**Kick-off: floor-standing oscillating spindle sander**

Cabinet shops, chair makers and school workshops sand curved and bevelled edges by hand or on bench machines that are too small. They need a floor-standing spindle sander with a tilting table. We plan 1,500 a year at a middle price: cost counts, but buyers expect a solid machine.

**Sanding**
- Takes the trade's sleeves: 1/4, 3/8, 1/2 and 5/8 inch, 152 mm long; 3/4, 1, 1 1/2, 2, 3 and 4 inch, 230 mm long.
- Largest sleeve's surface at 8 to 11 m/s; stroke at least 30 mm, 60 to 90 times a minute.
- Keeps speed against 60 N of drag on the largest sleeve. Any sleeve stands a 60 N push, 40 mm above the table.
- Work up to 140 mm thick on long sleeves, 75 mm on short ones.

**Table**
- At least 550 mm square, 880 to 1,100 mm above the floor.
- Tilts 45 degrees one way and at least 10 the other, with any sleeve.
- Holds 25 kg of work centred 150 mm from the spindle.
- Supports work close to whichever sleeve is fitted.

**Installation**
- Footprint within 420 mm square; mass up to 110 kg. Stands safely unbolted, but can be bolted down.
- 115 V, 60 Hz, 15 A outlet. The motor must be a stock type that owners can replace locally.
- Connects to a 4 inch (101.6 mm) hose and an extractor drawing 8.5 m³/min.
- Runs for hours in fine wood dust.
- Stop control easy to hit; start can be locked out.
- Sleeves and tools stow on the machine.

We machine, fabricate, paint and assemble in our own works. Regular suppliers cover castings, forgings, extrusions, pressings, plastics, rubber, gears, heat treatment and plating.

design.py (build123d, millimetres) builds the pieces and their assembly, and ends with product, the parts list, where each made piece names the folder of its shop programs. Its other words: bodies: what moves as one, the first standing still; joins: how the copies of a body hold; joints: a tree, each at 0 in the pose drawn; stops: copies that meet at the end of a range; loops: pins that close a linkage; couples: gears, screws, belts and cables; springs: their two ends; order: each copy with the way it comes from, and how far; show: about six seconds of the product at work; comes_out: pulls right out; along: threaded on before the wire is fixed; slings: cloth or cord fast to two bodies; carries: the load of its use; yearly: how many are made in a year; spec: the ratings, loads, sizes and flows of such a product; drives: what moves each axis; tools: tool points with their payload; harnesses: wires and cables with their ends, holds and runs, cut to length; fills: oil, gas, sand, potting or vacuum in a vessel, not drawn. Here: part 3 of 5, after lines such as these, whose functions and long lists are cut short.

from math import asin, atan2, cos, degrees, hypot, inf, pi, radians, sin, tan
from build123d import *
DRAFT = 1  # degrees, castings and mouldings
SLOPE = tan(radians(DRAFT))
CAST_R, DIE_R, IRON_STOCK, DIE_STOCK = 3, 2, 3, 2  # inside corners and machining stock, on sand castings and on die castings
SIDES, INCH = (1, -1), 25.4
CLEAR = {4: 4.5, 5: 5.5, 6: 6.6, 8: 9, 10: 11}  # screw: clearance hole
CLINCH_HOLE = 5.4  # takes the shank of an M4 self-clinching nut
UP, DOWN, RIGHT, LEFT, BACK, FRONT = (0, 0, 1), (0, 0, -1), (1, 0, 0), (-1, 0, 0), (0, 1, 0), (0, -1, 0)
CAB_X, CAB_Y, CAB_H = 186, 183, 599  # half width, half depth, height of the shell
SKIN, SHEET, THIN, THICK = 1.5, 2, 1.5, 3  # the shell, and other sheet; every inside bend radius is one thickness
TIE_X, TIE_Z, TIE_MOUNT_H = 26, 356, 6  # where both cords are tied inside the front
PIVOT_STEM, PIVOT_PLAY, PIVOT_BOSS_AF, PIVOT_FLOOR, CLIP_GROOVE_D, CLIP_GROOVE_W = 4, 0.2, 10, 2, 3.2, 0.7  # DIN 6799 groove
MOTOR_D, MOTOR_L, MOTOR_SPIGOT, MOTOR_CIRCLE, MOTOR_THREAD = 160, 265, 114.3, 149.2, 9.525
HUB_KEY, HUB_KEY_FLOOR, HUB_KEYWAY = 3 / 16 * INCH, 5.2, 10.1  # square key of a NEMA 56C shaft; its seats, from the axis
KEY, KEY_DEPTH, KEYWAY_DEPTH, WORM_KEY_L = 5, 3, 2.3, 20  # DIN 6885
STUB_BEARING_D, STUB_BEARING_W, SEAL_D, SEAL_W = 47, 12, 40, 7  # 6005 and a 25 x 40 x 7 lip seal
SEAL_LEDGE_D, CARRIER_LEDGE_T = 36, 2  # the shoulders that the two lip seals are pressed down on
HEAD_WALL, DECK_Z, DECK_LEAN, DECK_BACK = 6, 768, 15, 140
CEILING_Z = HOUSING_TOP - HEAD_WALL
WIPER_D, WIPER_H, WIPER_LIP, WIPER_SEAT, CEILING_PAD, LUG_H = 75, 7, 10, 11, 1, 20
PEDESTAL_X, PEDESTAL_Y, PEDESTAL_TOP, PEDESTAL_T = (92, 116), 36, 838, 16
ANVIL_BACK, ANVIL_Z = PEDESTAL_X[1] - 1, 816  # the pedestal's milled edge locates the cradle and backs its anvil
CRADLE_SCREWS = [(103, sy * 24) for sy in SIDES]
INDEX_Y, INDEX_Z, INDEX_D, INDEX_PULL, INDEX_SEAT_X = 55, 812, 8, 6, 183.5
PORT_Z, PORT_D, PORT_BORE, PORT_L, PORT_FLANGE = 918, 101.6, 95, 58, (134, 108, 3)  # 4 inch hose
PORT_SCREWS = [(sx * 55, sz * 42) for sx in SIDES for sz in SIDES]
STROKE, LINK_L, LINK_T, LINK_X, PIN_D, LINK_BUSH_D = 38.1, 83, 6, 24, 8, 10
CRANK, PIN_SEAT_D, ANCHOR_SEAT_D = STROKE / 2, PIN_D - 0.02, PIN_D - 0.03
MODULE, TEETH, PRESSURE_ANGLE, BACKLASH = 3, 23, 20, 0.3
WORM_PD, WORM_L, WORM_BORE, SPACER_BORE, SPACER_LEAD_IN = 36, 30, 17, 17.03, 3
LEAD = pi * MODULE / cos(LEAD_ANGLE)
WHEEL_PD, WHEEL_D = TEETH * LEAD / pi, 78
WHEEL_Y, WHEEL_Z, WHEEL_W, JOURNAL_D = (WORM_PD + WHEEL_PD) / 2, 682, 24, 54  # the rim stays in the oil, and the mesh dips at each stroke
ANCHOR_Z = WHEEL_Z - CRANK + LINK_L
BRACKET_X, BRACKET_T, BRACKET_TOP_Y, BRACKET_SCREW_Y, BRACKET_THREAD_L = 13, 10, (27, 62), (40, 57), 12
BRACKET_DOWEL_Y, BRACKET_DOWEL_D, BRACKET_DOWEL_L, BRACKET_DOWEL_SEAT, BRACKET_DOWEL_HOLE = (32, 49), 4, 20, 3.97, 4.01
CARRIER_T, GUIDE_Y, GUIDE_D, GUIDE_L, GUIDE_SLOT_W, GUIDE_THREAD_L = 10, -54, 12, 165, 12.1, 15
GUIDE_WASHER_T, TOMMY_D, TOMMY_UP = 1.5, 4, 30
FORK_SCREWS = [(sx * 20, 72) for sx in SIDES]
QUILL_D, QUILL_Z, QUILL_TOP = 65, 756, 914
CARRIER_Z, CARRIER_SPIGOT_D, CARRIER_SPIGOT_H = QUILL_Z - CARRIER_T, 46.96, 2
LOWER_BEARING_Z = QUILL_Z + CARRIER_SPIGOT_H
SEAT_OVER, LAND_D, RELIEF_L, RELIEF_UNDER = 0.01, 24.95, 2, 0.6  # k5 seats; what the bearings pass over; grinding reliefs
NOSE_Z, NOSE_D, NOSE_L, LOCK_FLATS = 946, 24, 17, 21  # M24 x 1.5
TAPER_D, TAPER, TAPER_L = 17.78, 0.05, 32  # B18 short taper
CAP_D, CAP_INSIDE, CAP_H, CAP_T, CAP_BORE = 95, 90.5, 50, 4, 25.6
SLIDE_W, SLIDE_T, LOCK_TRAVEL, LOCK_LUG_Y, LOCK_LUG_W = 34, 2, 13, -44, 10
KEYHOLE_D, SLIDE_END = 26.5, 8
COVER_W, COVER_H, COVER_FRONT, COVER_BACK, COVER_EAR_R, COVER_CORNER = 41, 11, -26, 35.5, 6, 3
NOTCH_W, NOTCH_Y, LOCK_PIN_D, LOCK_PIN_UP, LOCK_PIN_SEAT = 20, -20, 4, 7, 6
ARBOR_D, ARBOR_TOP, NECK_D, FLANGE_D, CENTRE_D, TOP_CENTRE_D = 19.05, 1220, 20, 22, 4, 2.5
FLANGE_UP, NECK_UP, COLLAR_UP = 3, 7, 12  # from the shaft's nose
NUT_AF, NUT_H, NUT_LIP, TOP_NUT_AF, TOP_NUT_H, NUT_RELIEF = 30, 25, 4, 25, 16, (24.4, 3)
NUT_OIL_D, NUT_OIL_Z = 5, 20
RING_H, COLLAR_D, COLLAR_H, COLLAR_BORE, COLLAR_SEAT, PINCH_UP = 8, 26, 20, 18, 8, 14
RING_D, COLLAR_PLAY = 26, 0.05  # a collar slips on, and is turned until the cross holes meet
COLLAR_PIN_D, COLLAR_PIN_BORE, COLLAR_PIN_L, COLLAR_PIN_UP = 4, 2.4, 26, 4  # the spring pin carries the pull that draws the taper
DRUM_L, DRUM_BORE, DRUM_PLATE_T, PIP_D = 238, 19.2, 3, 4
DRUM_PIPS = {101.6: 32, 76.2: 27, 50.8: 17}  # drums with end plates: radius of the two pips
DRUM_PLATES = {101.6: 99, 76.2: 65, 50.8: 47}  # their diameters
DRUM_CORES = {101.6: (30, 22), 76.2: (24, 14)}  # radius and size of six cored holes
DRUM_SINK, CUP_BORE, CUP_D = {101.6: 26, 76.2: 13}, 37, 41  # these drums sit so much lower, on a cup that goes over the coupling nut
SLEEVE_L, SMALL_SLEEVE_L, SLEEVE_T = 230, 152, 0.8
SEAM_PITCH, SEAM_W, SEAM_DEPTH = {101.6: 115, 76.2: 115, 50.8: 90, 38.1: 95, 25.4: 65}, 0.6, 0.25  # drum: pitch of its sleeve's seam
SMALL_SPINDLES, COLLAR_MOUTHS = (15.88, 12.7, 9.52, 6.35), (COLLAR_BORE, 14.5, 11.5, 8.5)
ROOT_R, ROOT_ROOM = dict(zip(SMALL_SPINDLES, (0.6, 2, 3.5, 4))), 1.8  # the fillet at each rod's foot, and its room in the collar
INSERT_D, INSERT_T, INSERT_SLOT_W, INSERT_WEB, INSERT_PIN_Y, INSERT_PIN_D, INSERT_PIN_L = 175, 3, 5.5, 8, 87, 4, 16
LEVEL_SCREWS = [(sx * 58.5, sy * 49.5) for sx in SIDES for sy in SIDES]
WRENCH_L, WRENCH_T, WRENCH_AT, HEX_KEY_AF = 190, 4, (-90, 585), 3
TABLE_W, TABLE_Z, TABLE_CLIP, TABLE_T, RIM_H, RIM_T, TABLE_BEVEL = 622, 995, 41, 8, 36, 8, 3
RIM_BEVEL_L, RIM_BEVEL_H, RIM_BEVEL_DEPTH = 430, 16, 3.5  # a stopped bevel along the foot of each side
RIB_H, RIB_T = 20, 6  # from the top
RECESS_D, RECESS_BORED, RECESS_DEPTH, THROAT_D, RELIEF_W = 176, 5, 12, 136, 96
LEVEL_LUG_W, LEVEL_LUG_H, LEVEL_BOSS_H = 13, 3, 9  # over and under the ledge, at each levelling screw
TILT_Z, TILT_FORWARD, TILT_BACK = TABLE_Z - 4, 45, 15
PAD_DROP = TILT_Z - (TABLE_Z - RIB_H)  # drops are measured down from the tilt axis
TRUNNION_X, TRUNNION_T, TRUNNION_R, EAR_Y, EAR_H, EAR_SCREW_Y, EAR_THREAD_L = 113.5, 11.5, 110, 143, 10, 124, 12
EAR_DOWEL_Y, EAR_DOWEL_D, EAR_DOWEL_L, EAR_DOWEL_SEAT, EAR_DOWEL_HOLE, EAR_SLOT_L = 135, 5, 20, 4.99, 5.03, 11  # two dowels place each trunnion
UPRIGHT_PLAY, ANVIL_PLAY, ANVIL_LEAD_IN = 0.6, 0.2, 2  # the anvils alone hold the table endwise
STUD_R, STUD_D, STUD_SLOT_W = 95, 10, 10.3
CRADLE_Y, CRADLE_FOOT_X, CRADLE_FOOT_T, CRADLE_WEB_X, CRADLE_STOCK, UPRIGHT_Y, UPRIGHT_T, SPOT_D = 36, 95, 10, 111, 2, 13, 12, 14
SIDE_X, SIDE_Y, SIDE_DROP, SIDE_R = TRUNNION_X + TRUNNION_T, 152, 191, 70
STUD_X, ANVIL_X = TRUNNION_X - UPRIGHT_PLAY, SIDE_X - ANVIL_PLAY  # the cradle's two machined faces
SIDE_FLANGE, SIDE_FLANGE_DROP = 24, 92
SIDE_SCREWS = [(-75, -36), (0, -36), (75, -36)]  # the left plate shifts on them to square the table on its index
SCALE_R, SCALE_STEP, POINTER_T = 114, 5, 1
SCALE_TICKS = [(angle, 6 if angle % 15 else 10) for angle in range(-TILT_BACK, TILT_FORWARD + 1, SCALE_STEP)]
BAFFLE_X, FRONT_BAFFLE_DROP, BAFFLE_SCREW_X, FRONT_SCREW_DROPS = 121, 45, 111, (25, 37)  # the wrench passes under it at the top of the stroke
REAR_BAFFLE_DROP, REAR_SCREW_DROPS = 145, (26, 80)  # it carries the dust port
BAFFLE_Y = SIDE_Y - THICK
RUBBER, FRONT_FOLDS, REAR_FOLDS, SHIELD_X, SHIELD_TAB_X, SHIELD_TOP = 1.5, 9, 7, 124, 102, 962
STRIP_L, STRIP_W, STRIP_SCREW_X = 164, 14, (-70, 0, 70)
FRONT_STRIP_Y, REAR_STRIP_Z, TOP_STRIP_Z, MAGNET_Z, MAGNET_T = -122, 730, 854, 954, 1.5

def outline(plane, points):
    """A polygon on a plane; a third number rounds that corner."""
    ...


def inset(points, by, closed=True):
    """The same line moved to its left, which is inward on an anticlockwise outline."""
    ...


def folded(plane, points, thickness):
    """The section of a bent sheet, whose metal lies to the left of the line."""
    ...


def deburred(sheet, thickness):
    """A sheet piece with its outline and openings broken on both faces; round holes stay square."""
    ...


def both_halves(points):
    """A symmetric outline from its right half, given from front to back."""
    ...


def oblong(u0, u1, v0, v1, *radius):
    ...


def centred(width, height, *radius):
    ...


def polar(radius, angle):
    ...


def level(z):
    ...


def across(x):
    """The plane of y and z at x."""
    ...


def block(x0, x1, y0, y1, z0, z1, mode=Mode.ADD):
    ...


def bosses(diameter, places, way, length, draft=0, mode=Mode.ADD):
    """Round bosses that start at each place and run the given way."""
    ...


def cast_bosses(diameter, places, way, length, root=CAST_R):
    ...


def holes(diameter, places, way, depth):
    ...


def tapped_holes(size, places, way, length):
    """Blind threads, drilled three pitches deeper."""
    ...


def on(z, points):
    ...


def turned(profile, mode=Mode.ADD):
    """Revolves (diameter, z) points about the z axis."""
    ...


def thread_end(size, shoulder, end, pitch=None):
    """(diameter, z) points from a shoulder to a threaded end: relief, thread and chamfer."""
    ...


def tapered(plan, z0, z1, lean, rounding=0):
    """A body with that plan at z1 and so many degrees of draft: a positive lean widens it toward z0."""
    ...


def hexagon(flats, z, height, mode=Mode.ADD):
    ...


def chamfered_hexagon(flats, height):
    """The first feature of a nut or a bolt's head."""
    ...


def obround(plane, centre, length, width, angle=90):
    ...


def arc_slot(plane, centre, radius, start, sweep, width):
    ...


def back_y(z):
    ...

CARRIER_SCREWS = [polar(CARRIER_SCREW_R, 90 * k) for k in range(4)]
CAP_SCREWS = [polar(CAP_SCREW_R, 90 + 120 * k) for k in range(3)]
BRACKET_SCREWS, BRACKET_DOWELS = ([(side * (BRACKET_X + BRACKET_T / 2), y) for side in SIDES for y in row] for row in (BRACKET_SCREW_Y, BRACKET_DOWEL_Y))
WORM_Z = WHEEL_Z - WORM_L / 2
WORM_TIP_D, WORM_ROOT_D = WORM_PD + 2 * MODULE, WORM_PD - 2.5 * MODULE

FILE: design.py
WORM_BLANK = [(d, side * z) for side in SIDES for d, z in [(WORM_BORE, WORM_L / 2 - 0.5), (WORM_BORE + 1, WORM_L / 2), (WORM_ROOT_D - 1, WORM_L / 2), (WORM_TIP_D, WORM_L / 2 - 3)][::side]]


def make_worm():
    """One start, right hand, about its middle; a groove faces the wheel there."""
    tip, root, flank = WORM_TIP_D / 2, WORM_ROOT_D / 2, tan(radians(PRESSURE_ANGLE))
    groove = [(r, side * (LEAD / 4 + (r - WORM_PD / 2) * flank)) for r, side in ((root, -1), (tip + 0.5, -1), (tip + 0.5, 1), (root, 1))]
    with BuildPart() as turn:
        with BuildLine():
            path = Helix(LEAD, LEAD, WORM_PD / 2)
        sweep(outline(Plane.XZ, groove), path, is_frenet=True)
    with BuildPart() as worm:
        revolve(outline(Plane.XZ.rotated((0, 0, 45)), [(d / 2, z) for d, z in WORM_BLANK]), Axis.Z)
        for k in range(-3, 3):
            with Locations((0, 0, (k - 0.25) * LEAD)):
                add(turn.part, mode=Mode.SUBTRACT)
        block(0, WORM_BORE / 2 + KEYWAY_DEPTH, -KEY / 2, KEY / 2, -WORM_L, WORM_L, Mode.SUBTRACT)
    return worm.part


SPACER_L = LOWER_BEARING_Z - WORM_Z - WORM_L


def make_worm_spacer():
    """Its reamed bore centres it on the shaft. The carrier's lip seal goes on over its coned foot, and runs on its hardened top."""
    with BuildPart() as spacer:
        turned([(SPACER_BORE, 0), (LAND_D - 2, 0), (LAND_D, SPACER_LEAD_IN), (LAND_D, SPACER_L), (SPACER_BORE + 1, SPACER_L), (SPACER_BORE, SPACER_L - 0.5)])
    return spacer.part


WHEEL_THROAT_R, WHEEL_ROOT_R = WORM_PD / 2 - MODULE, WORM_TIP_D / 2 + MODULE / 4  # from the worm's axis


def wheel_flank(z, share, side):
    """The point of the wheel that a flank of the worm touches, z along the wheel, and that share of the way from the worm's tip to its root."""
    tip = ((WORM_TIP_D / 2 + 0.1) ** 2 - z ** 2) ** 0.5
    y = tip + (WORM_ROOT_D / 2 - tip) * share
    r, rise, lean = hypot(z, y), LEAD / (2 * pi), tan(radians(PRESSURE_ANGLE))
    flank = rise * atan2(z, y) + side * (LEAD / 4 + BACKLASH / 2 - (r - WORM_PD / 2) * lean)
    contact = (y - WORM_PD / 2) / (rise * z / r ** 2 + side * lean * y / r)
    return polar(hypot(WHEEL_Y - y, contact), degrees(atan2(contact, WHEEL_Y - y) - (contact - flank) / (WHEEL_PD / 2)))


def wheel_root(z, radius=WHEEL_ROOT_R):
    """The middle of a gap, at that radius from the worm's axis."""
    y = (radius ** 2 - z ** 2) ** 0.5
    return polar(WHEEL_Y - y, degrees(LEAD / pi * atan2(z, y) / WHEEL_PD))


def wheel_gap_section(z):
    """The gap that the worm's thread rolls through, at z along the wheel; it opens along x, and its root is round."""
    shares = [k / 4 for k in range(5)]
    left, right = ([wheel_flank(z, share, side) for share in shares] for side in SIDES)
    with BuildSketch(level(z)) as sketch:
        with BuildLine():
            for flank in (left, right[::-1]):
                add(Edge.make_spline(flank, parameters=shares))
            Line(left[-1], right[-1])
            ThreePointArc(right[0], wheel_root(z), left[0])
        make_face()
    return sketch.sketch


def wheel_gap():
    with BuildPart() as gap:
        loft([wheel_gap_section((WHEEL_W + 1) * k / 6) for k in range(-3, 4)])
    return gap.part


WHEEL_END, WHEEL_THRUST, JOURNAL = LINK_X - 0.2, BRACKET_X - 0.15, JOURNAL_D - 0.1
WHEEL_HALF = [(0, WHEEL_END), (JOURNAL - 1, WHEEL_END), (JOURNAL, WHEEL_END - 0.5), (JOURNAL, WHEEL_THRUST), (60, WHEEL_THRUST), (60, WHEEL_W / 2),
              (WHEEL_D - 3, WHEEL_W / 2), (WHEEL_D, WHEEL_W / 2 - 1.5)]


def wheel_blank():
    with BuildPart() as blank:
        turned([(d, side * z) for side in SIDES for d, z in WHEEL_HALF[::side]])
        Torus(WHEEL_Y, WHEEL_THROAT_R, mode=Mode.SUBTRACT)
    return blank.part


def make_worm_wheel():
    """Its throated teeth wrap the worm and touch it along a line. Its two shoulders are its journals, and the crank pin passes through them."""
    gap = wheel_gap()
    with BuildPart() as wheel:
        add(wheel_blank())
        with PolarLocations(0, TEETH, 180 / TEETH):
            add(gap, mode=Mode.SUBTRACT)
        holes(PIN_SEAT_D, [(0, CRANK, -WHEEL_END)], UP, 2 * WHEEL_END)
    return wheel.part


BRACKET_DOWEL_DEPTH = BRACKET_DOWEL_L - CARRIER_T + 1


def make_wheel_bracket():
    """About the wheel's axis, with the machine's y and z. Two dowels in its top set the gear's centre distance."""
    top, ring = CARRIER_Z - WHEEL_Z, JOURNAL_D / 2 + 7
    front, back = (y - WHEEL_Y for y in BRACKET_TOP_Y)
    screws, dowels = ([(0, y - WHEEL_Y, top) for y in row] for row in (BRACKET_SCREW_Y, BRACKET_DOWEL_Y))
    with BuildPart() as bracket:
        with BuildSketch(Plane.YZ):
            Circle(ring)
            Polygon((2 - ring, 10), (ring - 2, 10), (back, top), (front, top), align=None)
            Circle(JOURNAL_D / 2, mode=Mode.SUBTRACT)
        extrude(amount=BRACKET_T / 2, both=True)
        tapped_holes(5, screws, DOWN, BRACKET_THREAD_L)
        holes(BRACKET_DOWEL_HOLE, dowels, DOWN, BRACKET_DOWEL_DEPTH)
        holes(BRACKET_DOWEL_D - 0.2, dowels, DOWN, BRACKET_DOWEL_DEPTH + 1)
    return bracket.part


CARRIER_PLAN = both_halves([(13, GUIDE_Y - 5, 2), (13, -34, 6), (35, -20, 12), (35, 18, 12), (BRACKET_X + BRACKET_T, 30, 6), (BRACKET_X + BRACKET_T, BRACKET_TOP_Y[1], 3)])


def make_carrier():
    """The quill's foot: its spigot centres it in the lower bearing's seat and retains that bearing. It carries the brackets and forks round the guide pin.

    Its lip seal keeps the gear case's air and oil out of the spindle's bearings.
    """
    with BuildPart() as carrier:
        extrude(outline(Plane.XY, CARRIER_PLAN), CARRIER_T)
        bosses(CARRIER_SPIGOT_D, [(0, 0, CARRIER_T)], UP, CARRIER_SPIGOT_H)
        holes(SEAL_LEDGE_D, [(0, 0, 0)], UP, CARRIER_LEDGE_T)
        holes(SEAL_D, [(0, 0, CARRIER_LEDGE_T)], UP, CARRIER_T + CARRIER_SPIGOT_H)
        bosses(SEAL_D + 1, [(0, 0, CARRIER_T + CARRIER_SPIGOT_H)], DOWN, 1, 45, Mode.SUBTRACT)
        extrude(obround(Plane.XY, (0, GUIDE_Y - GUIDE_D + 2), 2 * GUIDE_D + GUIDE_SLOT_W, GUIDE_SLOT_W), CARRIER_T, mode=Mode.SUBTRACT)
        holes(CLEAR[5], on(0, CARRIER_SCREWS + BRACKET_SCREWS), UP, CARRIER_T)
        holes(BRACKET_DOWEL_SEAT, on(0, BRACKET_DOWELS), UP, CARRIER_T)
    return carrier.part

def make_link():
    with BuildPart() as link:
        extrude(obround(Plane.YZ, (0, -LINK_L / 2), LINK_L + 20, 20), LINK_T / 2, both=True)
        holes(LINK_BUSH_D, [(-LINK_T, 0, 0), (-LINK_T, 0, -LINK_L)], RIGHT, 2 * LINK_T)
    return link.part


CRANK_GROOVE = (6, LINK_X + LINK_T + 0.1, LINK_X + LINK_T + 0.9)  # DIN 6799: diameter, from, to


def make_crank_pin():
    floor, start, end = CRANK_GROOVE
    half = [(PIN_D, start), (floor, start), (floor, end), (PIN_D, end), (PIN_D, end + 1.7), (PIN_D - 1, end + 2.2), (0, end + 2.2)]
    with BuildPart() as pin:
        turned([(d, -z) for d, z in half[::-1]] + half)
    return pin.part


FORK_X, FORK_GAP, FORK_DROP, FORK_BRIDGE_T = 40, LINK_X + LINK_T + 0.2, CEILING_Z - ANCHOR_Z, 12
FORK_H, FORK_FRONT, FORK_BRIDGE_Y, FORK_BACK = 22, WHEEL_Y - 8, 65, 79
FORK_PLAN = both_halves([(FORK_GAP, FORK_BRIDGE_Y, 4.2), (FORK_GAP, FORK_FRONT), (FORK_X, FORK_FRONT, 2), (FORK_X, FORK_BACK, 4)])


def make_anchor_fork():
    """Hangs under the gear housing's ceiling, z = 0; its arms carry the links' upper pins."""
    with BuildPart() as fork:
        extrude(outline(Plane.XY, FORK_PLAN), -FORK_H)
        block(-FORK_GAP, FORK_GAP, FORK_FRONT, FORK_BACK, -FORK_H, -FORK_BRIDGE_T, Mode.SUBTRACT)
        holes(ANCHOR_SEAT_D, [(-FORK_X, WHEEL_Y, -FORK_DROP)], RIGHT, 2 * FORK_X)
        holes(6, on(0, FORK_SCREWS), DOWN, FORK_BRIDGE_T)
    return fork.part


def make_guide_pin():
    """Screwed to the gear housing's ceiling; its foot stands in the oil pan, so that it bears the wrench's torque. A tommy bar holds it for the screw."""
    with BuildPart() as pin:
        turned([(0, -GUIDE_L), (GUIDE_D - 3, -GUIDE_L), (GUIDE_D, 1.5 - GUIDE_L), (GUIDE_D, 0), (0, 0)])
        tapped_holes(8, [(0, 0, 0)], DOWN, GUIDE_THREAD_L)
        holes(TOMMY_D, [(0, -GUIDE_D, TOMMY_UP - GUIDE_L)], BACK, 2 * GUIDE_D)
    return pin.part


def make_dust_cap():
    with BuildPart() as cap:
        turned([(CAP_BORE, 0), (CAP_D, 0, 3), (CAP_D, -CAP_H), (CAP_INSIDE, -CAP_H), (CAP_INSIDE, -CAP_T), (CAP_BORE, -CAP_T)])
        holes(CLEAR[4], on(0, CAP_SCREWS), DOWN, CAP_T)
    return cap.part


COVER_X, EAR_X, (EAR_BACK, EAR_FRONT) = COVER_W / 2, CAP_SCREWS[2][0] + COVER_EAR_R, [CAP_SCREWS[2][1] + side * COVER_EAR_R for side in SIDES]
COVER_PLAN = both_halves([(NOTCH_W / 2, NOTCH_Y, COVER_CORNER), (NOTCH_W / 2, COVER_FRONT, 2), (COVER_X, COVER_FRONT, 2),
                          (COVER_X, EAR_FRONT, COVER_CORNER), (EAR_X, EAR_FRONT, COVER_EAR_R - 0.5), (EAR_X, EAR_BACK, COVER_EAR_R - 0.5),
                          (COVER_X, EAR_BACK, COVER_CORNER), (COVER_X, COVER_BACK, 1)])
COVER_GUIDE = oblong(-SLIDE_W / 2 - 0.2, SLIDE_W / 2 + 0.2, COVER_FRONT - 10, 26, 4.5)
COVER_GUIDE_H, COVER_BORE, COVER_SINK, COVER_HEAD, LOCK_PIN_HOLE = SLIDE_T + 0.2, 26, 8.96, 8.4, LOCK_PIN_D - 0.02


def make_lock_cover():
    with BuildPart() as cover:
        extrude(outline(Plane.XY, COVER_PLAN), COVER_H)
        extrude(outline(Plane.XY, COVER_GUIDE), COVER_GUIDE_H, mode=Mode.SUBTRACT)
        holes(COVER_BORE, [(0, 0, 0)], UP, COVER_H)
        holes(LOCK_PIN_HOLE, [(0, NOTCH_Y, LOCK_PIN_UP)], BACK, -NOTCH_Y)
        with Locations(*on(COVER_H, CAP_SCREWS)):
            CounterSinkHole(CLEAR[4] / 2, COVER_SINK / 2, counter_sink_angle=90)
    return cover.part


def make_lock_slide():
    """A hardened fork, backed by the cover's walls; pushed in, its throat takes the shaft's flats.

    The spring's lug is lanced up from the throat, and the thumb pad is bent down.
    """
    pad, fold, throat = -CAP_D / 2 - LOCK_TRAVEL - SLIDE_T, 2.5 * SLIDE_T, LOCK_FLATS / 2 + 0.15
    root = LOCK_LUG_Y + SLIDE_T - fold - 1.5
    window = both_halves([(LOCK_LUG_W / 2, root + 1.2), (LOCK_LUG_W / 2, root, 1), (throat, root, 1), (throat, 0), (KEYHOLE_D / 2, 0), (KEYHOLE_D / 2, SLIDE_END)])
    with BuildPart() as slide:
        extrude(folded(Plane.YZ, [(SLIDE_END, SLIDE_T), (pad, SLIDE_T, fold), (pad, -22)], SLIDE_T), SLIDE_W / 2, both=True)
        fillet(slide.edges().filter_by(Axis.Z).group_by(Axis.Y)[-1], 2)
        fillet(slide.edges().filter_by(Axis.Y).group_by(Axis.Z)[0], 4)
        holes(KEYHOLE_D, [(0, 0, 0)], UP, SLIDE_T)
        extrude(outline(Plane.XY, window), SLIDE_T, mode=Mode.SUBTRACT)
        lug = [(root, 0), (LOCK_LUG_Y + SLIDE_T, 0, fold), (LOCK_LUG_Y + SLIDE_T, LOCK_PIN_UP + LOCK_LUG_W / 2)]
        extrude(folded(Plane.YZ, lug, SLIDE_T), LOCK_LUG_W / 2, both=True)
        fillet(slide.edges().filter_by(Axis.Y).group_by(Axis.Z)[-1], 4)
        holes(LOCK_PIN_D + 0.5, [(0, LOCK_LUG_Y + SLIDE_T, LOCK_PIN_UP)], FRONT, 2 * SLIDE_T)
    return slide.part


LOCK_GROOVE = NOTCH_Y - LOCK_LUG_Y


def make_lock_pin():
    """From the floor of the cover's notch, where its knurled end is pressed in. It guides the spring, and its clip stops the slide."""
    rim, end = LOCK_GROOVE + CLIP_GROOVE_W, LOCK_GROOVE + 4
    with BuildPart() as pin:
        turned([(0, -LOCK_PIN_SEAT), (LOCK_PIN_D - 1, -LOCK_PIN_SEAT), (LOCK_PIN_D, 0.5 - LOCK_PIN_SEAT), (LOCK_PIN_D, LOCK_GROOVE), (CLIP_GROOVE_D, LOCK_GROOVE),
                (CLIP_GROOVE_D, rim), (LOCK_PIN_D, rim), (LOCK_PIN_D, end - 0.5), (LOCK_PIN_D - 1, end), (0, end)])
    return pin.part


# ---------------------------------------------------------------- table, trunnions and shields


TABLE_PLAN = both_halves([(TABLE_W / 2 - TABLE_CLIP, -TABLE_W / 2), (TABLE_W / 2, TABLE_CLIP - TABLE_W / 2),
                          (TABLE_W / 2, TABLE_W / 2 - TABLE_CLIP), (TABLE_W / 2 - TABLE_CLIP, TABLE_W / 2)])
TRUNNION_SCREWS = [(sx * (TRUNNION_X + TRUNNION_T / 2), sy * EAR_SCREW_Y) for sx in SIDES for sy in SIDES]
TRUNNION_DOWELS = [(sx * (TRUNNION_X + TRUNNION_T / 2), sy * EAR_DOWEL_Y) for sx in SIDES for sy in SIDES]
EAR_DOWEL_DEPTH = EAR_DOWEL_L - EAR_H + 1
TABLE_PADS = [oblong(x - 8, x + 8, y - 18, y + 18, 4) for x, y in TRUNNION_SCREWS]


def table_rib(width, depth):
    """The section of a rib under the table, with its draft and fillets."""
    root, spread = width / 2 + 2 * SLOPE * (depth - TABLE_T), width / 2 + CAST_R + 1
    return both_halves([(width / 2, -depth, 1), (root, -TABLE_T, CAST_R), (spread, -TABLE_T), (spread, 1 - TABLE_T)])


def table_pattern():
    """The table as moulded, with stock on its top and pads. The ribs keep clear of where the cheeks come at full tilt."""
    plan, ring = [(u, v, 10) for u, v in TABLE_PLAN], RECESS_D + 12
    with BuildPart() as table:
        add(tapered(plan, -RIM_H, -TABLE_BEVEL, -1.2))
        loft([outline(level(z), inset(plan, TABLE_BEVEL + z)) for z in (-TABLE_BEVEL, IRON_STOCK)], ruled=True)
        add(tapered([(u, v, 8) for u, v in inset(TABLE_PLAN, RIM_T + 0.5)], -RIM_H, -TABLE_T, 2, CAST_R), mode=Mode.SUBTRACT)
        bevel = both_halves([(RIM_BEVEL_L / 2 - RIM_BEVEL_DEPTH, TABLE_W / 2 - RIM_BEVEL_DEPTH), (RIM_BEVEL_L / 2, TABLE_W / 2)])
        for angle in range(0, 360, 90):
            foot = level(-RIM_H).rotated((0, 0, angle))
            rise = foot.y_dir * RIM_BEVEL_DEPTH + foot.z_dir * RIM_BEVEL_H
            extrude(outline(foot, bevel), rise.length, dir=rise.normalized(), mode=Mode.SUBTRACT)
        # radial ribs, ribs over the baffles and trunnions, pads and the ring round the throat
        rib = table_rib(RIB_T - 1, RIB_H - 1)
        for angle in range(0, 180, 45):
            reach = (TABLE_W / 2 if angle % 90 == 0 else (TABLE_W - TABLE_CLIP) * cos(pi / 4)) - RIM_T
            extrude(outline(Plane.XZ.rotated((0, 0, angle)), rib), reach, both=True)
        for side in SIDES:
            extrude(outline(Plane((0, side * BAFFLE_Y, 0), BACK, RIGHT), rib), BAFFLE_Y - 1, both=True)
            extrude(outline(Plane((side * TRUNNION_SCREWS[0][0], 0, 0), RIGHT, FRONT), rib), BAFFLE_Y, both=True)
        for pad in TABLE_PADS:
            add(tapered(pad, 1 - TABLE_T, -RIB_H - IRON_STOCK, 2))
        cast_bosses(ring, [(0, 0, -TABLE_T)], DOWN, RIB_H - TABLE_T)
        cast_bosses(LEVEL_LUG_W - 1, on(-RIB_H, LEVEL_SCREWS), DOWN, LEVEL_BOSS_H, root=2)
        # the ring is cut away at the front for the cap at full tilt
        add(tapered(oblong(-RELIEF_W / 2, RELIEF_W / 2, -ring / 2 - 20, 0), -RIM_H, -TABLE_T, 2), mode=Mode.SUBTRACT)
    return table.part


def table_core(top):
    """The recess and the throat, with a lug on the ledge for each levelling screw and for the insert's pin."""
    recess = RECESS_D - 2 * IRON_STOCK
    with BuildPart() as core:
        bosses(recess, [(0, 0, -RECESS_DEPTH)], UP, top + RECESS_DEPTH, -2 * DRAFT)
        fillet(core.edges().sort_by(Axis.Z)[0], 2)
        bosses(THROAT_D, [(0, 0, -RECESS_DEPTH)], DOWN, RIB_H - RECESS_DEPTH, 2 * DRAFT)
        for (x, y), height in [*[(place, LEVEL_LUG_H) for place in LEVEL_SCREWS], ((0, INSERT_PIN_Y), RECESS_DEPTH - RECESS_BORED - 1)]:
            radial = Plane((x, y, -RECESS_DEPTH), (x, y, 0), UP)
            extrude(obround(radial, (LEVEL_LUG_W / 2, 0), 2 * LEVEL_LUG_W, LEVEL_LUG_W, 0), height, taper=5, mode=Mode.SUBTRACT)
    return core.part


def make_table():
    """Its ground top is z = 0."""
    with BuildPart() as table:
        add(table_pattern())
        add(table_core(IRON_STOCK), mode=Mode.SUBTRACT)
        split(bisect_by=Plane.XY, keep=Keep.BOTTOM)
        for pad in TABLE_PADS:
            extrude(outline(level(-RIB_H), inset(pad, -2)), -IRON_STOCK, mode=Mode.SUBTRACT)
        holes(RECESS_D, [(0, 0, 0)], DOWN, RECESS_BORED)
        holes(5, on(0, LEVEL_SCREWS), DOWN, RIB_H + LEVEL_BOSS_H)
        holes(INSERT_PIN_D, [(0, INSERT_PIN_Y, 0)], DOWN, RIB_H)
        tapped_holes(6, on(-RIB_H, TRUNNION_SCREWS), UP, EAR_THREAD_L)
        holes(EAR_DOWEL_SEAT, on(-RIB_H, TRUNNION_DOWELS), UP, EAR_DOWEL_DEPTH)
    return table.part


def stud_slot(width):
    """The arc that the guide stud runs in; its ends stop the tilt."""
    return arc_slot(Plane.YZ, (0, 0), STUD_R, 270 - TILT_FORWARD, TILT_FORWARD + TILT_BACK, width)


def make_trunnion():
    """About the tilt axis; both faces are ground. One dowel stands in a hole, the other in a slot, which takes up the error in their pitch."""
    with BuildPart() as trunnion:
        with BuildSketch(Plane.YZ) as sketch:
            Circle(TRUNNION_R)
            with Locations((0, -PAD_DROP)):
                Rectangle(2 * EAR_Y, 2 * EAR_Y, align=(Align.CENTER, Align.MAX), mode=Mode.INTERSECT)
                Rectangle(2 * EAR_Y, EAR_H, align=(Align.CENTER, Align.MAX))
            fillet([v for v in sketch.vertices() if abs(v.Y + PAD_DROP + EAR_H) < 0.1 and abs(v.X) < TRUNNION_R], 8)
        extrude(amount=TRUNNION_T / 2, both=True)
        extrude(stud_slot(STUD_SLOT_W), TRUNNION_T, both=True, mode=Mode.SUBTRACT)
        holes(6, [(-TRUNNION_T / 2, y, z) for y, z in SIDE_SCREWS], RIGHT, TRUNNION_T)
        holes(CLEAR[6], [(0, side * EAR_SCREW_Y, -PAD_DROP) for side in SIDES], DOWN, EAR_H)
        holes(EAR_DOWEL_HOLE, [(0, -EAR_DOWEL_Y, -PAD_DROP)], DOWN, EAR_H)
        extrude(obround(level(-PAD_DROP), (0, EAR_Y), 2 * EAR_SLOT_L, EAR_DOWEL_HOLE), -EAR_H, mode=Mode.SUBTRACT)
    return trunnion.part


CRADLE_SOLE, ANVIL_LOW = PEDESTAL_TOP - TILT_Z, ANVIL_Z - TILT_Z


def cradle_casting():
    """Parted at the back of the web; stock lies on the sole, the seat, and both sides of the anvil and the upright."""
    parting, stock, toe = across(CRADLE_WEB_X), CRADLE_STOCK, CRADLE_Y - CAST_R
    outward, inward, instep = ANVIL_X + stock - CRADLE_WEB_X, CRADLE_WEB_X - CRADLE_FOOT_X, CRADLE_SOLE + CRADLE_FOOT_T + stock
    upright = outline(parting, both_halves([(toe, CRADLE_SOLE - stock - 0.5, 1.5), (toe, instep, 1.5), (14.5, instep, 2), (UPRIGHT_Y, UPRIGHT_Y - STUD_R, 10)]))
    with BuildPart() as cradle:
        extrude(outline(parting, oblong(-CRADLE_Y, CRADLE_Y, ANVIL_LOW, 0, 4)), outward, taper=2 * DRAFT)
        extrude(upright, -inward, taper=2 * DRAFT)
        fillet(cradle.faces().filter_by(Plane.YZ).sort_by(Axis.X)[1].inner_wires()[0].edges(), 2)
        for way, depth in ((RIGHT, outward), (LEFT, inward)):  # the trunnion's seat
            bosses(2 * (TRUNNION_R - stock), [(CRADLE_WEB_X, 0, 0)], way, depth, -2 * DRAFT, Mode.SUBTRACT)
        for depth in (STUD_X + stock - CRADLE_WEB_X, -inward):
            extrude(upright, depth, taper=2 * DRAFT)
    return cradle.part


def make_cradle():
    """The right one, about the tilt axis: foot, curved seat, upright for the stud, and the anvil that the clamp presses on."""
    with BuildPart() as cradle:
        add(cradle_casting())
        split(bisect_by=across(ANVIL_X), keep=Keep.BOTTOM)
        block(0, ANVIL_BACK, -2 * CRADLE_Y, 2 * CRADLE_Y, ANVIL_LOW, CRADLE_SOLE, Mode.SUBTRACT)
        holes(2 * TRUNNION_R, [(STUD_X, 0, 0)], RIGHT, 2 * TRUNNION_T)
        bosses(2 * TRUNNION_R, [(ANVIL_X - ANVIL_LEAD_IN, 0, 0)], RIGHT, 2 * ANVIL_LEAD_IN, -45, Mode.SUBTRACT)  # leads the side plate in
        block(0, STUD_X - UPRIGHT_T, -CRADLE_Y, CRADLE_Y, -STUD_R - UPRIGHT_Y, 0, Mode.SUBTRACT)  # seat of the stud's nut
        holes(8, [(0, 0, -STUD_R)], RIGHT, SIDE_X)
        holes(CLEAR[8], on(CRADLE_SOLE, CRADLE_SCREWS), UP, CRADLE_FOOT_T)
        holes(SPOT_D, on(CRADLE_SOLE + CRADLE_FOOT_T, CRADLE_SCREWS), UP, CRADLE_FOOT_T)
    return cradle.part


STUD_L, STUD_FIT_L, STUD_SHANK_L, STUD_THREAD_L = SIDE_X + THICK + 1 - STUD_X, 9, 23, 9


def make_guide_stud():
    """From its shoulder on the cradle; the outer end is tapped for the pointer, and a screw there holds it while its lock nut is run on."""
    with BuildPart() as stud:
        turned([(0, STUD_L), (STUD_D - 1, STUD_L), (STUD_D, STUD_L - 0.5), (STUD_D, 0), (7.97, 0), (7.97, -STUD_FIT_L), *thread_end(8, -STUD_FIT_L, -STUD_SHANK_L)])
        tapped_holes(4, [(0, 0, STUD_L)], DOWN, STUD_THREAD_L)
    return stud.part


def make_pointer():
    with BuildPart() as pointer:
        extrude(outline(Plane.YZ, both_halves([(0.4, STUD_R - SCALE_R), (5.5, -3, 5), (5.5, 5.5, 5)])), POINTER_T)
        holes(CLEAR[4], [(0, 0, 0)], RIGHT, POINTER_T)
    return pointer.part


def side_plate():
    """The right side plate about the tilt axis, its inner face at x = 0, with a flange for each baffle."""
    fold, top = 2 * THICK, -PAD_DROP - 0.5
    with BuildPart() as plate:
        line = [(THICK - SIDE_FLANGE, -SIDE_Y), (THICK, -SIDE_Y, fold), (THICK, SIDE_Y, fold), (THICK - SIDE_FLANGE, SIDE_Y)]
        extrude(folded(level(-SIDE_FLANGE_DROP), line, THICK), SIDE_FLANGE_DROP + top)
        relief, under = SIDE_Y - fold - 1.5, -SIDE_FLANGE_DROP - THICK
        extrude(outline(Plane.YZ, both_halves([(SIDE_Y, -SIDE_DROP, SIDE_R), (SIDE_Y, under), (relief, under), (relief, top)])), THICK)
        extrude(stud_slot(STUD_D + 1), THICK, mode=Mode.SUBTRACT)
        holes(CLEAR[6], [(0, y, z) for y, z in SIDE_SCREWS], RIGHT, THICK)
        for side, drops in zip(SIDES, (REAR_SCREW_DROPS, FRONT_SCREW_DROPS)):
            holes(CLEAR[4], [(BAFFLE_SCREW_X - SIDE_X, side * SIDE_Y, -drop) for drop in drops], (0, -side, 0), THICK)
    return plate.part


def make_right_side_plate():
    with BuildPart() as plate:
        add(deburred(side_plate(), THICK))
        with BuildSketch(across(THICK)):  # the tilt scale
            for angle, length in SCALE_TICKS:
                with PolarLocations(SCALE_R, 1, 270 - angle):
                    Rectangle(length, 0.5, align=(Align.MIN, Align.CENTER))
        extrude(amount=-0.3, mode=Mode.SUBTRACT)
    return plate.part


def left_side_plate():
    with BuildPart() as plate:
        mirror(side_plate(), Plane.YZ)
        holes(INDEX_D, [(0, INDEX_Y, INDEX_Z - TILT_Z)], LEFT, THICK)
    return plate.part


def make_left_side_plate():
    return deburred(left_side_plate(), THICK)


def baffle(depth, screw_drops):
    """Its outer face is y = 0; heights from the tilt axis."""
    with BuildPart() as plate:
        extrude(outline(Plane.XZ, oblong(-BAFFLE_X, BAFFLE_X, -depth, -PAD_DROP - 0.5, 2)), -SHEET)
        holes(CLINCH_HOLE, [(side * BAFFLE_SCREW_X, 0, -drop) for side in SIDES for drop in screw_drops], BACK, SHEET)
    return plate.part


def make_front_baffle():
    return baffle(FRONT_BAFFLE_DROP, FRONT_SCREW_DROPS)


def make_rear_baffle():
    with BuildPart() as plate:
        add(baffle(REAR_BAFFLE_DROP, REAR_SCREW_DROPS))
        holes(PORT_BORE + 3, [(0, 0, PORT_Z - TILT_Z)], BACK, SHEET)
        holes(CLEAR[6], [(x, 0, PORT_Z - TILT_Z + z) for x, z in PORT_SCREWS], BACK, SHEET)
        holes(CLINCH_HOLE, [(x, 0, TOP_STRIP_Z - TILT_Z) for x in STRIP_SCREW_X], BACK, SHEET)
    return plate.part


def pleats(y_in, y_out, z0, z1, folds):
    return [(y_out if k % 2 else y_in, z0 + (z1 - z0) * k / (2 * folds)) for k in range(2 * folds + 1)]


SHIELD_SHOULDER, SHIELD_TAB_Y, SHIELD_TAB_Z = TILT_Z - SIDE_FLANGE_DROP - 2, -BAFFLE_Y - MAGNET_T - RUBBER, TILT_Z - FRONT_BAFFLE_DROP - 2
FRONT_PLEATS = [(FRONT_STRIP_Y + STRIP_W / 2, DECK_Z), *pleats(-147, -137, DECK_Z, SHIELD_TAB_Z - 3, FRONT_FOLDS)[:-1], (SHIELD_TAB_Y, SHIELD_TAB_Z), (SHIELD_TAB_Y, SHIELD_TOP)]
REAR_PLEATS = [*[(back_y(z), z) for z in (REAR_STRIP_Z - STRIP_W / 2, DECK_Z)], *pleats(131, 148, DECK_Z, TILT_Z - REAR_BAFFLE_DROP - 8, REAR_FOLDS)[1:],
               (BAFFLE_Y, TILT_Z - REAR_BAFFLE_DROP), (BAFFLE_Y, TOP_STRIP_Z + STRIP_W / 2)]


def make_front_shield():
    """Pleated rubber, drawn in place: its lip is screwed to the deck, its tab clings to the baffle by a magnetic strip."""
    with BuildPart() as shield:
        extrude(folded(Plane.YZ, FRONT_PLEATS[::-1], RUBBER), SHIELD_X, both=True)
        for side in SIDES:
            block(side * SHIELD_TAB_X, side * SHIELD_X, -CAB_Y, 0, SHIELD_SHOULDER, SHIELD_TOP, Mode.SUBTRACT)
        holes(CLEAR[4], [(x, FRONT_STRIP_Y, DECK_Z) for x in STRIP_SCREW_X], UP, RUBBER)
    return shield.part


def make_rear_shield():
    """Deeper pleats, drawn in place, which open out at full tilt."""
    with BuildPart() as shield:
        extrude(folded(Plane.YZ, REAR_PLEATS[::-1], RUBBER), BAFFLE_X, both=True)
        holes(CLEAR[4], [(x, DECK_BACK, z) for x in STRIP_SCREW_X for z in (REAR_STRIP_Z, TOP_STRIP_Z)], BACK, SIDE_Y - DECK_BACK)
    return shield.part


def make_shield_strip():
    with BuildPart() as strip:
        extrude(outline(Plane.XY, centred(STRIP_L, STRIP_W, 2)), SHEET)
        holes(CLEAR[4], [(x, 0, 0) for x in STRIP_SCREW_X], UP, SHEET)
    return strip.part


# ---------------------------------------------------------------- inserts, spindles, drums


def make_insert(width, length, rings=(), slots=4):
    """A table insert with a round or oval opening; each ring of air slots is its half width and the angle of one web."""
    stretch = (length - width) / 2
    with BuildPart() as insert:
        with BuildSketch():
            Circle(INSERT_D / 2)
            SlotOverall(length, width, rotation=90, mode=Mode.SUBTRACT)
            for radius, first in rings:
                half = 180 / slots - degrees(asin((INSERT_SLOT_W + INSERT_WEB) / (2 * radius + stretch)))
                for k in range(slots):
                    angles = [radians(first + (k + 0.5) * 360 / slots + end * half) for end in (-1, 0, 1)]
                    with BuildLine(mode=Mode.PRIVATE):
                        path = ThreePointArc(*[(radius * cos(angle), (radius + stretch) * sin(angle)) for angle in angles])
                    SlotArc(path, INSERT_SLOT_W, mode=Mode.SUBTRACT)
            with Locations(*LEVEL_SCREWS):  # a screwdriver reaches the levelling screws
                Circle(INSERT_SLOT_W / 2, mode=Mode.SUBTRACT)
            with Locations((0, INSERT_PIN_Y + 2)):
                SlotCenterToCenter(4.2, INSERT_PIN_D + 0.4, rotation=90, mode=Mode.SUBTRACT)
        extrude(amount=INSERT_T)
    return insert.part


def make_large_oval_insert():
    """For the 3 and 4 inch drums."""
    return make_insert(108, 160)


def make_medium_oval_insert():
    """For the 1 to 2 inch drums."""
    return make_insert(58, 88, [(41, 0), (54, 0)], 8)


def make_small_oval_insert():
    """For the 1/4 to 3/4 inch sleeves."""
    return make_insert(26, 52, [(27, 0), (41.5, 0), (56, 0)], 8)


def make_large_round_insert():
    """For the 4 inch drum."""
    return make_insert(108, 108, [(64, 90)], 6)


def make_medium_round_insert():
    """For the 1 1/2 and 2 inch drums."""
    return make_insert(57, 57, [(39, 45), (52, 0), (65, 45)])


def make_small_round_insert():
    """For the 1/4 and 3/8 inch sleeves."""
    return make_insert(16, 16, [(17, 0), (29, 45), (41, 0), (53, 45), (65, 0)])


def make_round_insert_82():
    """For the 3 inch drum."""
    return make_insert(82, 82, [(52, 0), (65, 45)])


def make_round_insert_32():
    """For the 1/2 to 1 inch sleeves."""
    return make_insert(32, 32, [(29, 45), (41, 0), (53, 45), (65, 0)])


# B18 shank from the gauge line, the flange that the coupling nut draws down, and the neck that the nut turns on
SHANK = [(0, CENTRE_D * cos(pi / 6) - TAPER_L), (CENTRE_D, -TAPER_L), (TAPER_D - TAPER * TAPER_L - 1, -TAPER_L), (TAPER_D - TAPER * (TAPER_L - 0.5), 0.5 - TAPER_L),
         (TAPER_D + TAPER * FLANGE_UP, FLANGE_UP), (FLANGE_D, FLANGE_UP), (FLANGE_D, NECK_UP), (NECK_D, NECK_UP), (NECK_D, COLLAR_UP)]


def top_centre(top):
    """The 60 degree centre hole that the tailstock runs in."""
    return [(TOP_CENTRE_D, top), (0, top - TOP_CENTRE_D * cos(pi / 6))]


def collar_pin_hole(z):
    holes(COLLAR_PIN_D, [(0, -COLLAR_D, z + COLLAR_PIN_UP)], BACK, 2 * COLLAR_D)


def make_long_spindle():
    top = ARBOR_TOP - NOSE_Z
    with BuildPart() as spindle:  # 3/4-16 at the top
        turned([*SHANK, (ARBOR_D, COLLAR_UP), (ARBOR_D, top - 1), (ARBOR_D - 2, top), *top_centre(top)])
        collar_pin_hole(COLLAR_UP)
    return spindle.part


def small_spindle(diameter):
    """The rod runs out into its shoulder in a wide fillet, which the sleeve stands on."""
    seat = COLLAR_UP + COLLAR_SEAT
    top = round(seat + ROOT_R[diameter] + SMALL_SLEEVE_L + 1)
    with BuildPart() as spindle:
        turned([*SHANK, (COLLAR_BORE - COLLAR_PLAY, COLLAR_UP), (COLLAR_BORE - COLLAR_PLAY, seat - 0.5), (COLLAR_BORE - 0.4, seat), (diameter, seat, ROOT_R[diameter]),
                (diameter, top - 1), (diameter - 1.5, top), *top_centre(top)])
        collar_pin_hole(COLLAR_UP)
    return spindle.part


def make_spindle_16():
    return small_spindle(SMALL_SPINDLES[0])


def make_spindle_13():
    return small_spindle(SMALL_SPINDLES[1])


def make_spindle_10():
    return small_spindle(SMALL_SPINDLES[2])


def make_spindle_6():
    return small_spindle(SMALL_SPINDLES[3])


def make_coupling_nut():
    """Captive between flange and collar: it seats the taper and, backed off, draws it."""
    with BuildPart() as nut:
        chamfered_hexagon(NUT_AF, NUT_H)
        holes(NOSE_D, [(0, 0, 0)], UP, NUT_H - NUT_LIP)
        holes(NUT_RELIEF[0], [(0, 0, NUT_H - NUT_LIP)], DOWN, NUT_RELIEF[1])
        holes(NECK_D + 0.1, [(0, 0, 0)], UP, NUT_H)
        holes(NUT_OIL_D, [(0, -NUT_AF / 2, NUT_OIL_Z)], BACK, NUT_AF / 2)  # oils the flange
    return nut.part


def make_drum_collar():
    bore = ARBOR_D + COLLAR_PLAY
    with BuildPart() as collar:
        turned([(bore, 0), (RING_D - 1, 0), (RING_D, 0.5), (RING_D, RING_H - 0.5), (RING_D - 1, RING_H), (bore, RING_H)])
        collar_pin_hole(0)
    return collar.part


def sleeve_collar(mouth):
    """Slipped on its spindle and pinned; the sleeve goes into its mouth, where a set screw pinches it."""
    step = [(mouth, COLLAR_SEAT + ROOT_ROOM), (COLLAR_BORE, COLLAR_SEAT + ROOT_ROOM)] if mouth < COLLAR_BORE else []
    with BuildPart() as collar:
        turned([(COLLAR_BORE, 0), (COLLAR_D - 1, 0), (COLLAR_D, 0.5), (COLLAR_D, COLLAR_H - 1), (COLLAR_D - 2, COLLAR_H), (mouth, COLLAR_H), *step])
        holes(6, [(0, 0, PINCH_UP)], RIGHT, COLLAR_D)
        collar_pin_hole(0)
    return collar.part


def make_sleeve_collar_16():
    return sleeve_collar(COLLAR_MOUTHS[0])


def make_sleeve_collar_13():
    return sleeve_collar(COLLAR_MOUTHS[1])


def make_sleeve_collar_10():
    return sleeve_collar(COLLAR_MOUTHS[2])


def make_sleeve_collar_6():
    return sleeve_collar(COLLAR_MOUTHS[3])


def make_top_nut():
    with BuildPart() as nut:
        chamfered_hexagon(TOP_NUT_AF, TOP_NUT_H)
        holes(ARBOR_D, [(0, 0, 0)], UP, TOP_NUT_H)
    return nut.part


def drum(diameter):
    """A rubber drum about its middle. The small ones are plain tube; the moulded ones have headed pips that keep their end plates. The two largest are hollow below, for their cups."""
    half, edge = (DRUM_L / 2 - DRUM_PLATE_T, 1) if diameter in DRUM_PIPS else (DRUM_L / 2, 0)
    with BuildPart() as rubber:
        turned([(DRUM_BORE, -half), (diameter, -half, edge), (diameter, half, edge), (DRUM_BORE, half)])
        for side in SIDES:
            if diameter in DRUM_CORES:
                radius, size = DRUM_CORES[diameter]
                bosses(size, on(side * half, [polar(radius, 30 + 60 * k) for k in range(6)]), (0, 0, -side), half - 3, 0.5, Mode.SUBTRACT)
            if diameter in DRUM_PIPS:
                pips = [(x * DRUM_PIPS[diameter], 0) for x in SIDES]
                bosses(PIP_D, on(side * half, pips), (0, 0, side), DRUM_PLATE_T)
                bosses(PIP_D + 1.4, on(side * DRUM_L / 2, pips), (0, 0, side), 1, draft=35)
        if diameter in DRUM_SINK:
            holes(CUP_D, [(0, 0, -half)], UP, DRUM_SINK[diameter])
    return rubber.part


def drum_plate(diameter):
    with BuildPart() as plate:
        Cylinder(DRUM_PLATES[diameter] / 2, DRUM_PLATE_T)
        Hole(DRUM_BORE / 2)
        with Locations(*[(side * DRUM_PIPS[diameter], 0) for side in SIDES]):
            Hole(PIP_D / 2)
    return plate.part


def drum_cup(diameter):
    """The lower end plate of a drum that sits over the coupling nut; the cup's top stands on the drum collar."""
    sink, rim = DRUM_SINK[diameter], DRUM_PLATES[diameter]
    with BuildPart() as cup:
        turned([(CUP_BORE, 0), (rim, 0), (rim, DRUM_PLATE_T), (CUP_D, DRUM_PLATE_T), (CUP_D, sink + DRUM_PLATE_T),
                (DRUM_BORE, sink + DRUM_PLATE_T), (DRUM_BORE, sink), (CUP_BORE, sink)])
        holes(PIP_D, [(side * DRUM_PIPS[diameter], 0, 0) for side in SIDES], UP, DRUM_PLATE_T)
    return cup.part


def make_drum_102():
    return drum(101.6)


def make_drum_76():
    return drum(76.2)


def make_drum_51():
    return drum(50.8)


def make_drum_38():
    return drum(38.1)


def make_drum_25():
    return drum(25.4)


def make_drum_plate_102():
    return drum_plate(101.6)


def make_drum_plate_76():
    return drum_plate(76.2)


def make_drum_plate_51():
    return drum_plate(50.8)


def make_drum_cup_102():
    return drum_cup(101.6)


def make_drum_cup_76():
    return drum_cup(76.2)


def make_sleeve(diameter, length=SLEEVE_L):
    """Abrasive cloth wound on a card tube; on the drums' sleeves its spiral seam shows."""
    outside = diameter / 2 + SLEEVE_T
    with BuildPart() as sleeve:
        turned(oblong(diameter, 2 * outside, 0, length))
        if diameter in SEAM_PITCH:
            pitch = SEAM_PITCH[diameter]
            with BuildLine(mode=Mode.PRIVATE):
                path = Helix(pitch, pitch, outside, lefthand=True)
            vee = outline(Plane.XZ, [(outside - SEAM_DEPTH, 0), *[(outside + SEAM_DEPTH, side * SEAM_W) for side in SIDES]])
            turn = sweep(vee, path, is_frenet=True, mode=Mode.PRIVATE)
            for z in range(-pitch // 4, length, pitch):
                add(Pos(0, 0, z) * Rot(0, 0, 45) * turn, mode=Mode.SUBTRACT)
    return sleeve.part


def make_wrench():
    """Open jaw for the coupling nuts, ring for the top nut, small jaw for the oil filler."""
    with BuildPart() as wrench:
        jaw, small = NUT_AF / 2 + 0.2, 8.7
        extrude(outline(Plane.XY, both_halves([(0, 22 - WRENCH_L, 2), (small, 17 - WRENCH_L, 2), (small, -WRENCH_L, 2), (18, -WRENCH_L, 3),
                                               (29, 0, 3), (jaw, 0, 2), (jaw, -20, 2), (0, -29, 2)])), WRENCH_T)
        with BuildSketch() as ring:
            with Locations((0, -51)):
                RegularPolygon(TOP_NUT_AF / 2 + 0.2, 6, major_radius=False, rotation=30)
            fillet(ring.vertices(), 1)
        extrude(amount=WRENCH_T, mode=Mode.SUBTRACT)
    return wrench.part

def make_tie_mount():
    with BuildPart() as mount:
        extrude(outline(Plane.XY, centred(20, 20, 2)), 2)
        block(-3, 3, -5, 5, 0, TIE_MOUNT_H)
        block(-3, 3, -3, 3, 2, TIE_MOUNT_H - 1.8, Mode.SUBTRACT)
    return mount.part


def make_hex_key():
    with BuildPart() as key:
        with BuildLine():
            path = FilletPolyline((0, 0), (0, 63), (20, 63), radius=4)
        sweep(outline(Plane.XZ, [polar(HEX_KEY_AF / 2 / cos(pi / 6), 60 * k) for k in range(6)]), path)
    return key.part


# ---------------------------------------------------------------- standard parts


def make_ring(bore, outside, height):
    """A washer, bush, pin, seal or coil spring, standing on z = 0."""
    with BuildPart() as ring:
        turned(oblong(bore, outside, 0, height))
    return ring.part


def raceway(bore, outside):
    return round(bore + 0.32 * (outside - bore), 1)


def make_inner_ring(bore, outside, width):
    return make_ring(bore, raceway(bore, outside), width)


def make_outer_ring(bore, outside, width):
    """Of a sealed ball bearing, with its balls and seals."""
    return make_ring(raceway(bore, outside) + 0.2, outside, width)


def make_open_ring(bore, outside, height, gap):
    """A retaining ring, E-clip or split washer."""
    with BuildPart() as ring:
        turned(oblong(bore, outside, 0, height))
        block(0, outside, -gap / 2, gap / 2, 0, height, Mode.SUBTRACT)
    return ring.part


def make_wiper():
    """A rod wiper in a steel case, with its lip upward."""
    with BuildPart() as wiper:
        turned([(QUILL_D + 1, 0), (WIPER_D, 0), (WIPER_D, WIPER_H), (QUILL_D + 4, WIPER_H), (QUILL_D + 1, WIPER_LIP), (QUILL_D - 0.1, WIPER_LIP)])
    return wiper.part


def make_pad(length, width, thickness):
    with BuildPart() as pad:
        extrude(outline(Plane.XY, centred(length, width)), thickness)
    return pad.part


def make_key(length):
    with BuildPart() as key:
        extrude(obround(Plane.YZ, (0, 0), length, KEY), KEY)
    return key.part


def make_square_key(length):
    with BuildPart() as key:
        block(0, HUB_KEY, -HUB_KEY / 2, HUB_KEY / 2, 0, length)
    return key.part


def shank(d, length):
    return [(0, -length), (d - 1, -length), (d, 0.5 - length)]


def cross_recess(d, top):
    for long, wide in ((0.5 * d, 0.1 * d), (0.1 * d, 0.5 * d)):
        block(-long, long, -wide, wide, top - 0.4 * d, top, Mode.SUBTRACT)


def make_hex_bolt(d, length, cross=False):
    flats, height = {5: (8, 3.5), 6: (10, 4), 10: (16, 6.4)}[d]
    with BuildPart() as bolt:
        chamfered_hexagon(flats, height)
        turned([*shank(d, length), (d, 0), (0, 0)])
        if cross:
            cross_recess(d, height)
    return bolt.part


def make_cap_screw(d, length):
    head, socket = {4: (7, 3), 5: (8.5, 4), 6: (10, 5), 8: (13, 6)}[d]
    with BuildPart() as screw:
        turned([*shank(d, length), (d, 0), (head, 0), (head, 0.9 * d), (0.9 * head, d), (0, d)])
        hexagon(socket, 0.45 * d, d, Mode.SUBTRACT)
    return screw.part


def make_button_screw(d, length):
    head, socket = {5: (9.5, 3), 6: (10.5, 4), MOTOR_THREAD: (16.7, 5.6)}[d]
    with BuildPart() as screw:
        turned([*shank(d, length), (d, 0), (head, 0), (head, 0.5), (0.7 * head, 0.55 * d, 2), (0, 0.55 * d)])
        hexagon(socket, 0.2 * d, d, Mode.SUBTRACT)
    return screw.part


def make_countersunk_screw(d, length, head=None, cross=False):
    head = head or 2.24 * d
    with BuildPart() as screw:
        turned([*shank(d, length), (d, (d - head) / 2), (head, 0), (0, 0)])
        if cross:
            cross_recess(d, 0)
        else:
            hexagon(round(0.62 * d), -0.44 * d, d, Mode.SUBTRACT)
    return screw.part


def make_pan_screw(d, length):
    head, height = {4: (8, 3.1), 4.2: (8, 3.5), 6: (12, 4.6)}[d]
    with BuildPart() as screw:
        turned([*shank(d, length), (d, 0), (head, 0), (head, height, 0.6 * height), (0, height)])
        cross_recess(d, height)
    return screw.part


def make_set_screw(d, length):
    with BuildPart() as screw:
        turned([*shank(d, length), (d, 0), (0, 0)])
        hexagon(d / 2, -0.39 * length, length, Mode.SUBTRACT)
    return screw.part


def make_nut(d, flats, height):
    with BuildPart() as nut:
        chamfered_hexagon(flats, height)
        holes(d, [(0, 0, 0)], UP, height)
    return nut.part


def make_locknut(d, flats, height):
    """With the collar that holds its nylon ring."""
    top = round(1.35 * height, 1)
    with BuildPart() as nut:
        add(make_nut(d, flats, height))
        turned([(d, height), (0.94 * flats, height), (0.8 * flats, top), (d, top)])
    return nut.part


def make_clinch_nut():
    with BuildPart() as nut:
        turned([(4, -0.9), (CLINCH_HOLE, -0.9), (CLINCH_HOLE, 0), (7.9, 0), (7.9, 2), (4, 2)])
    return nut.part
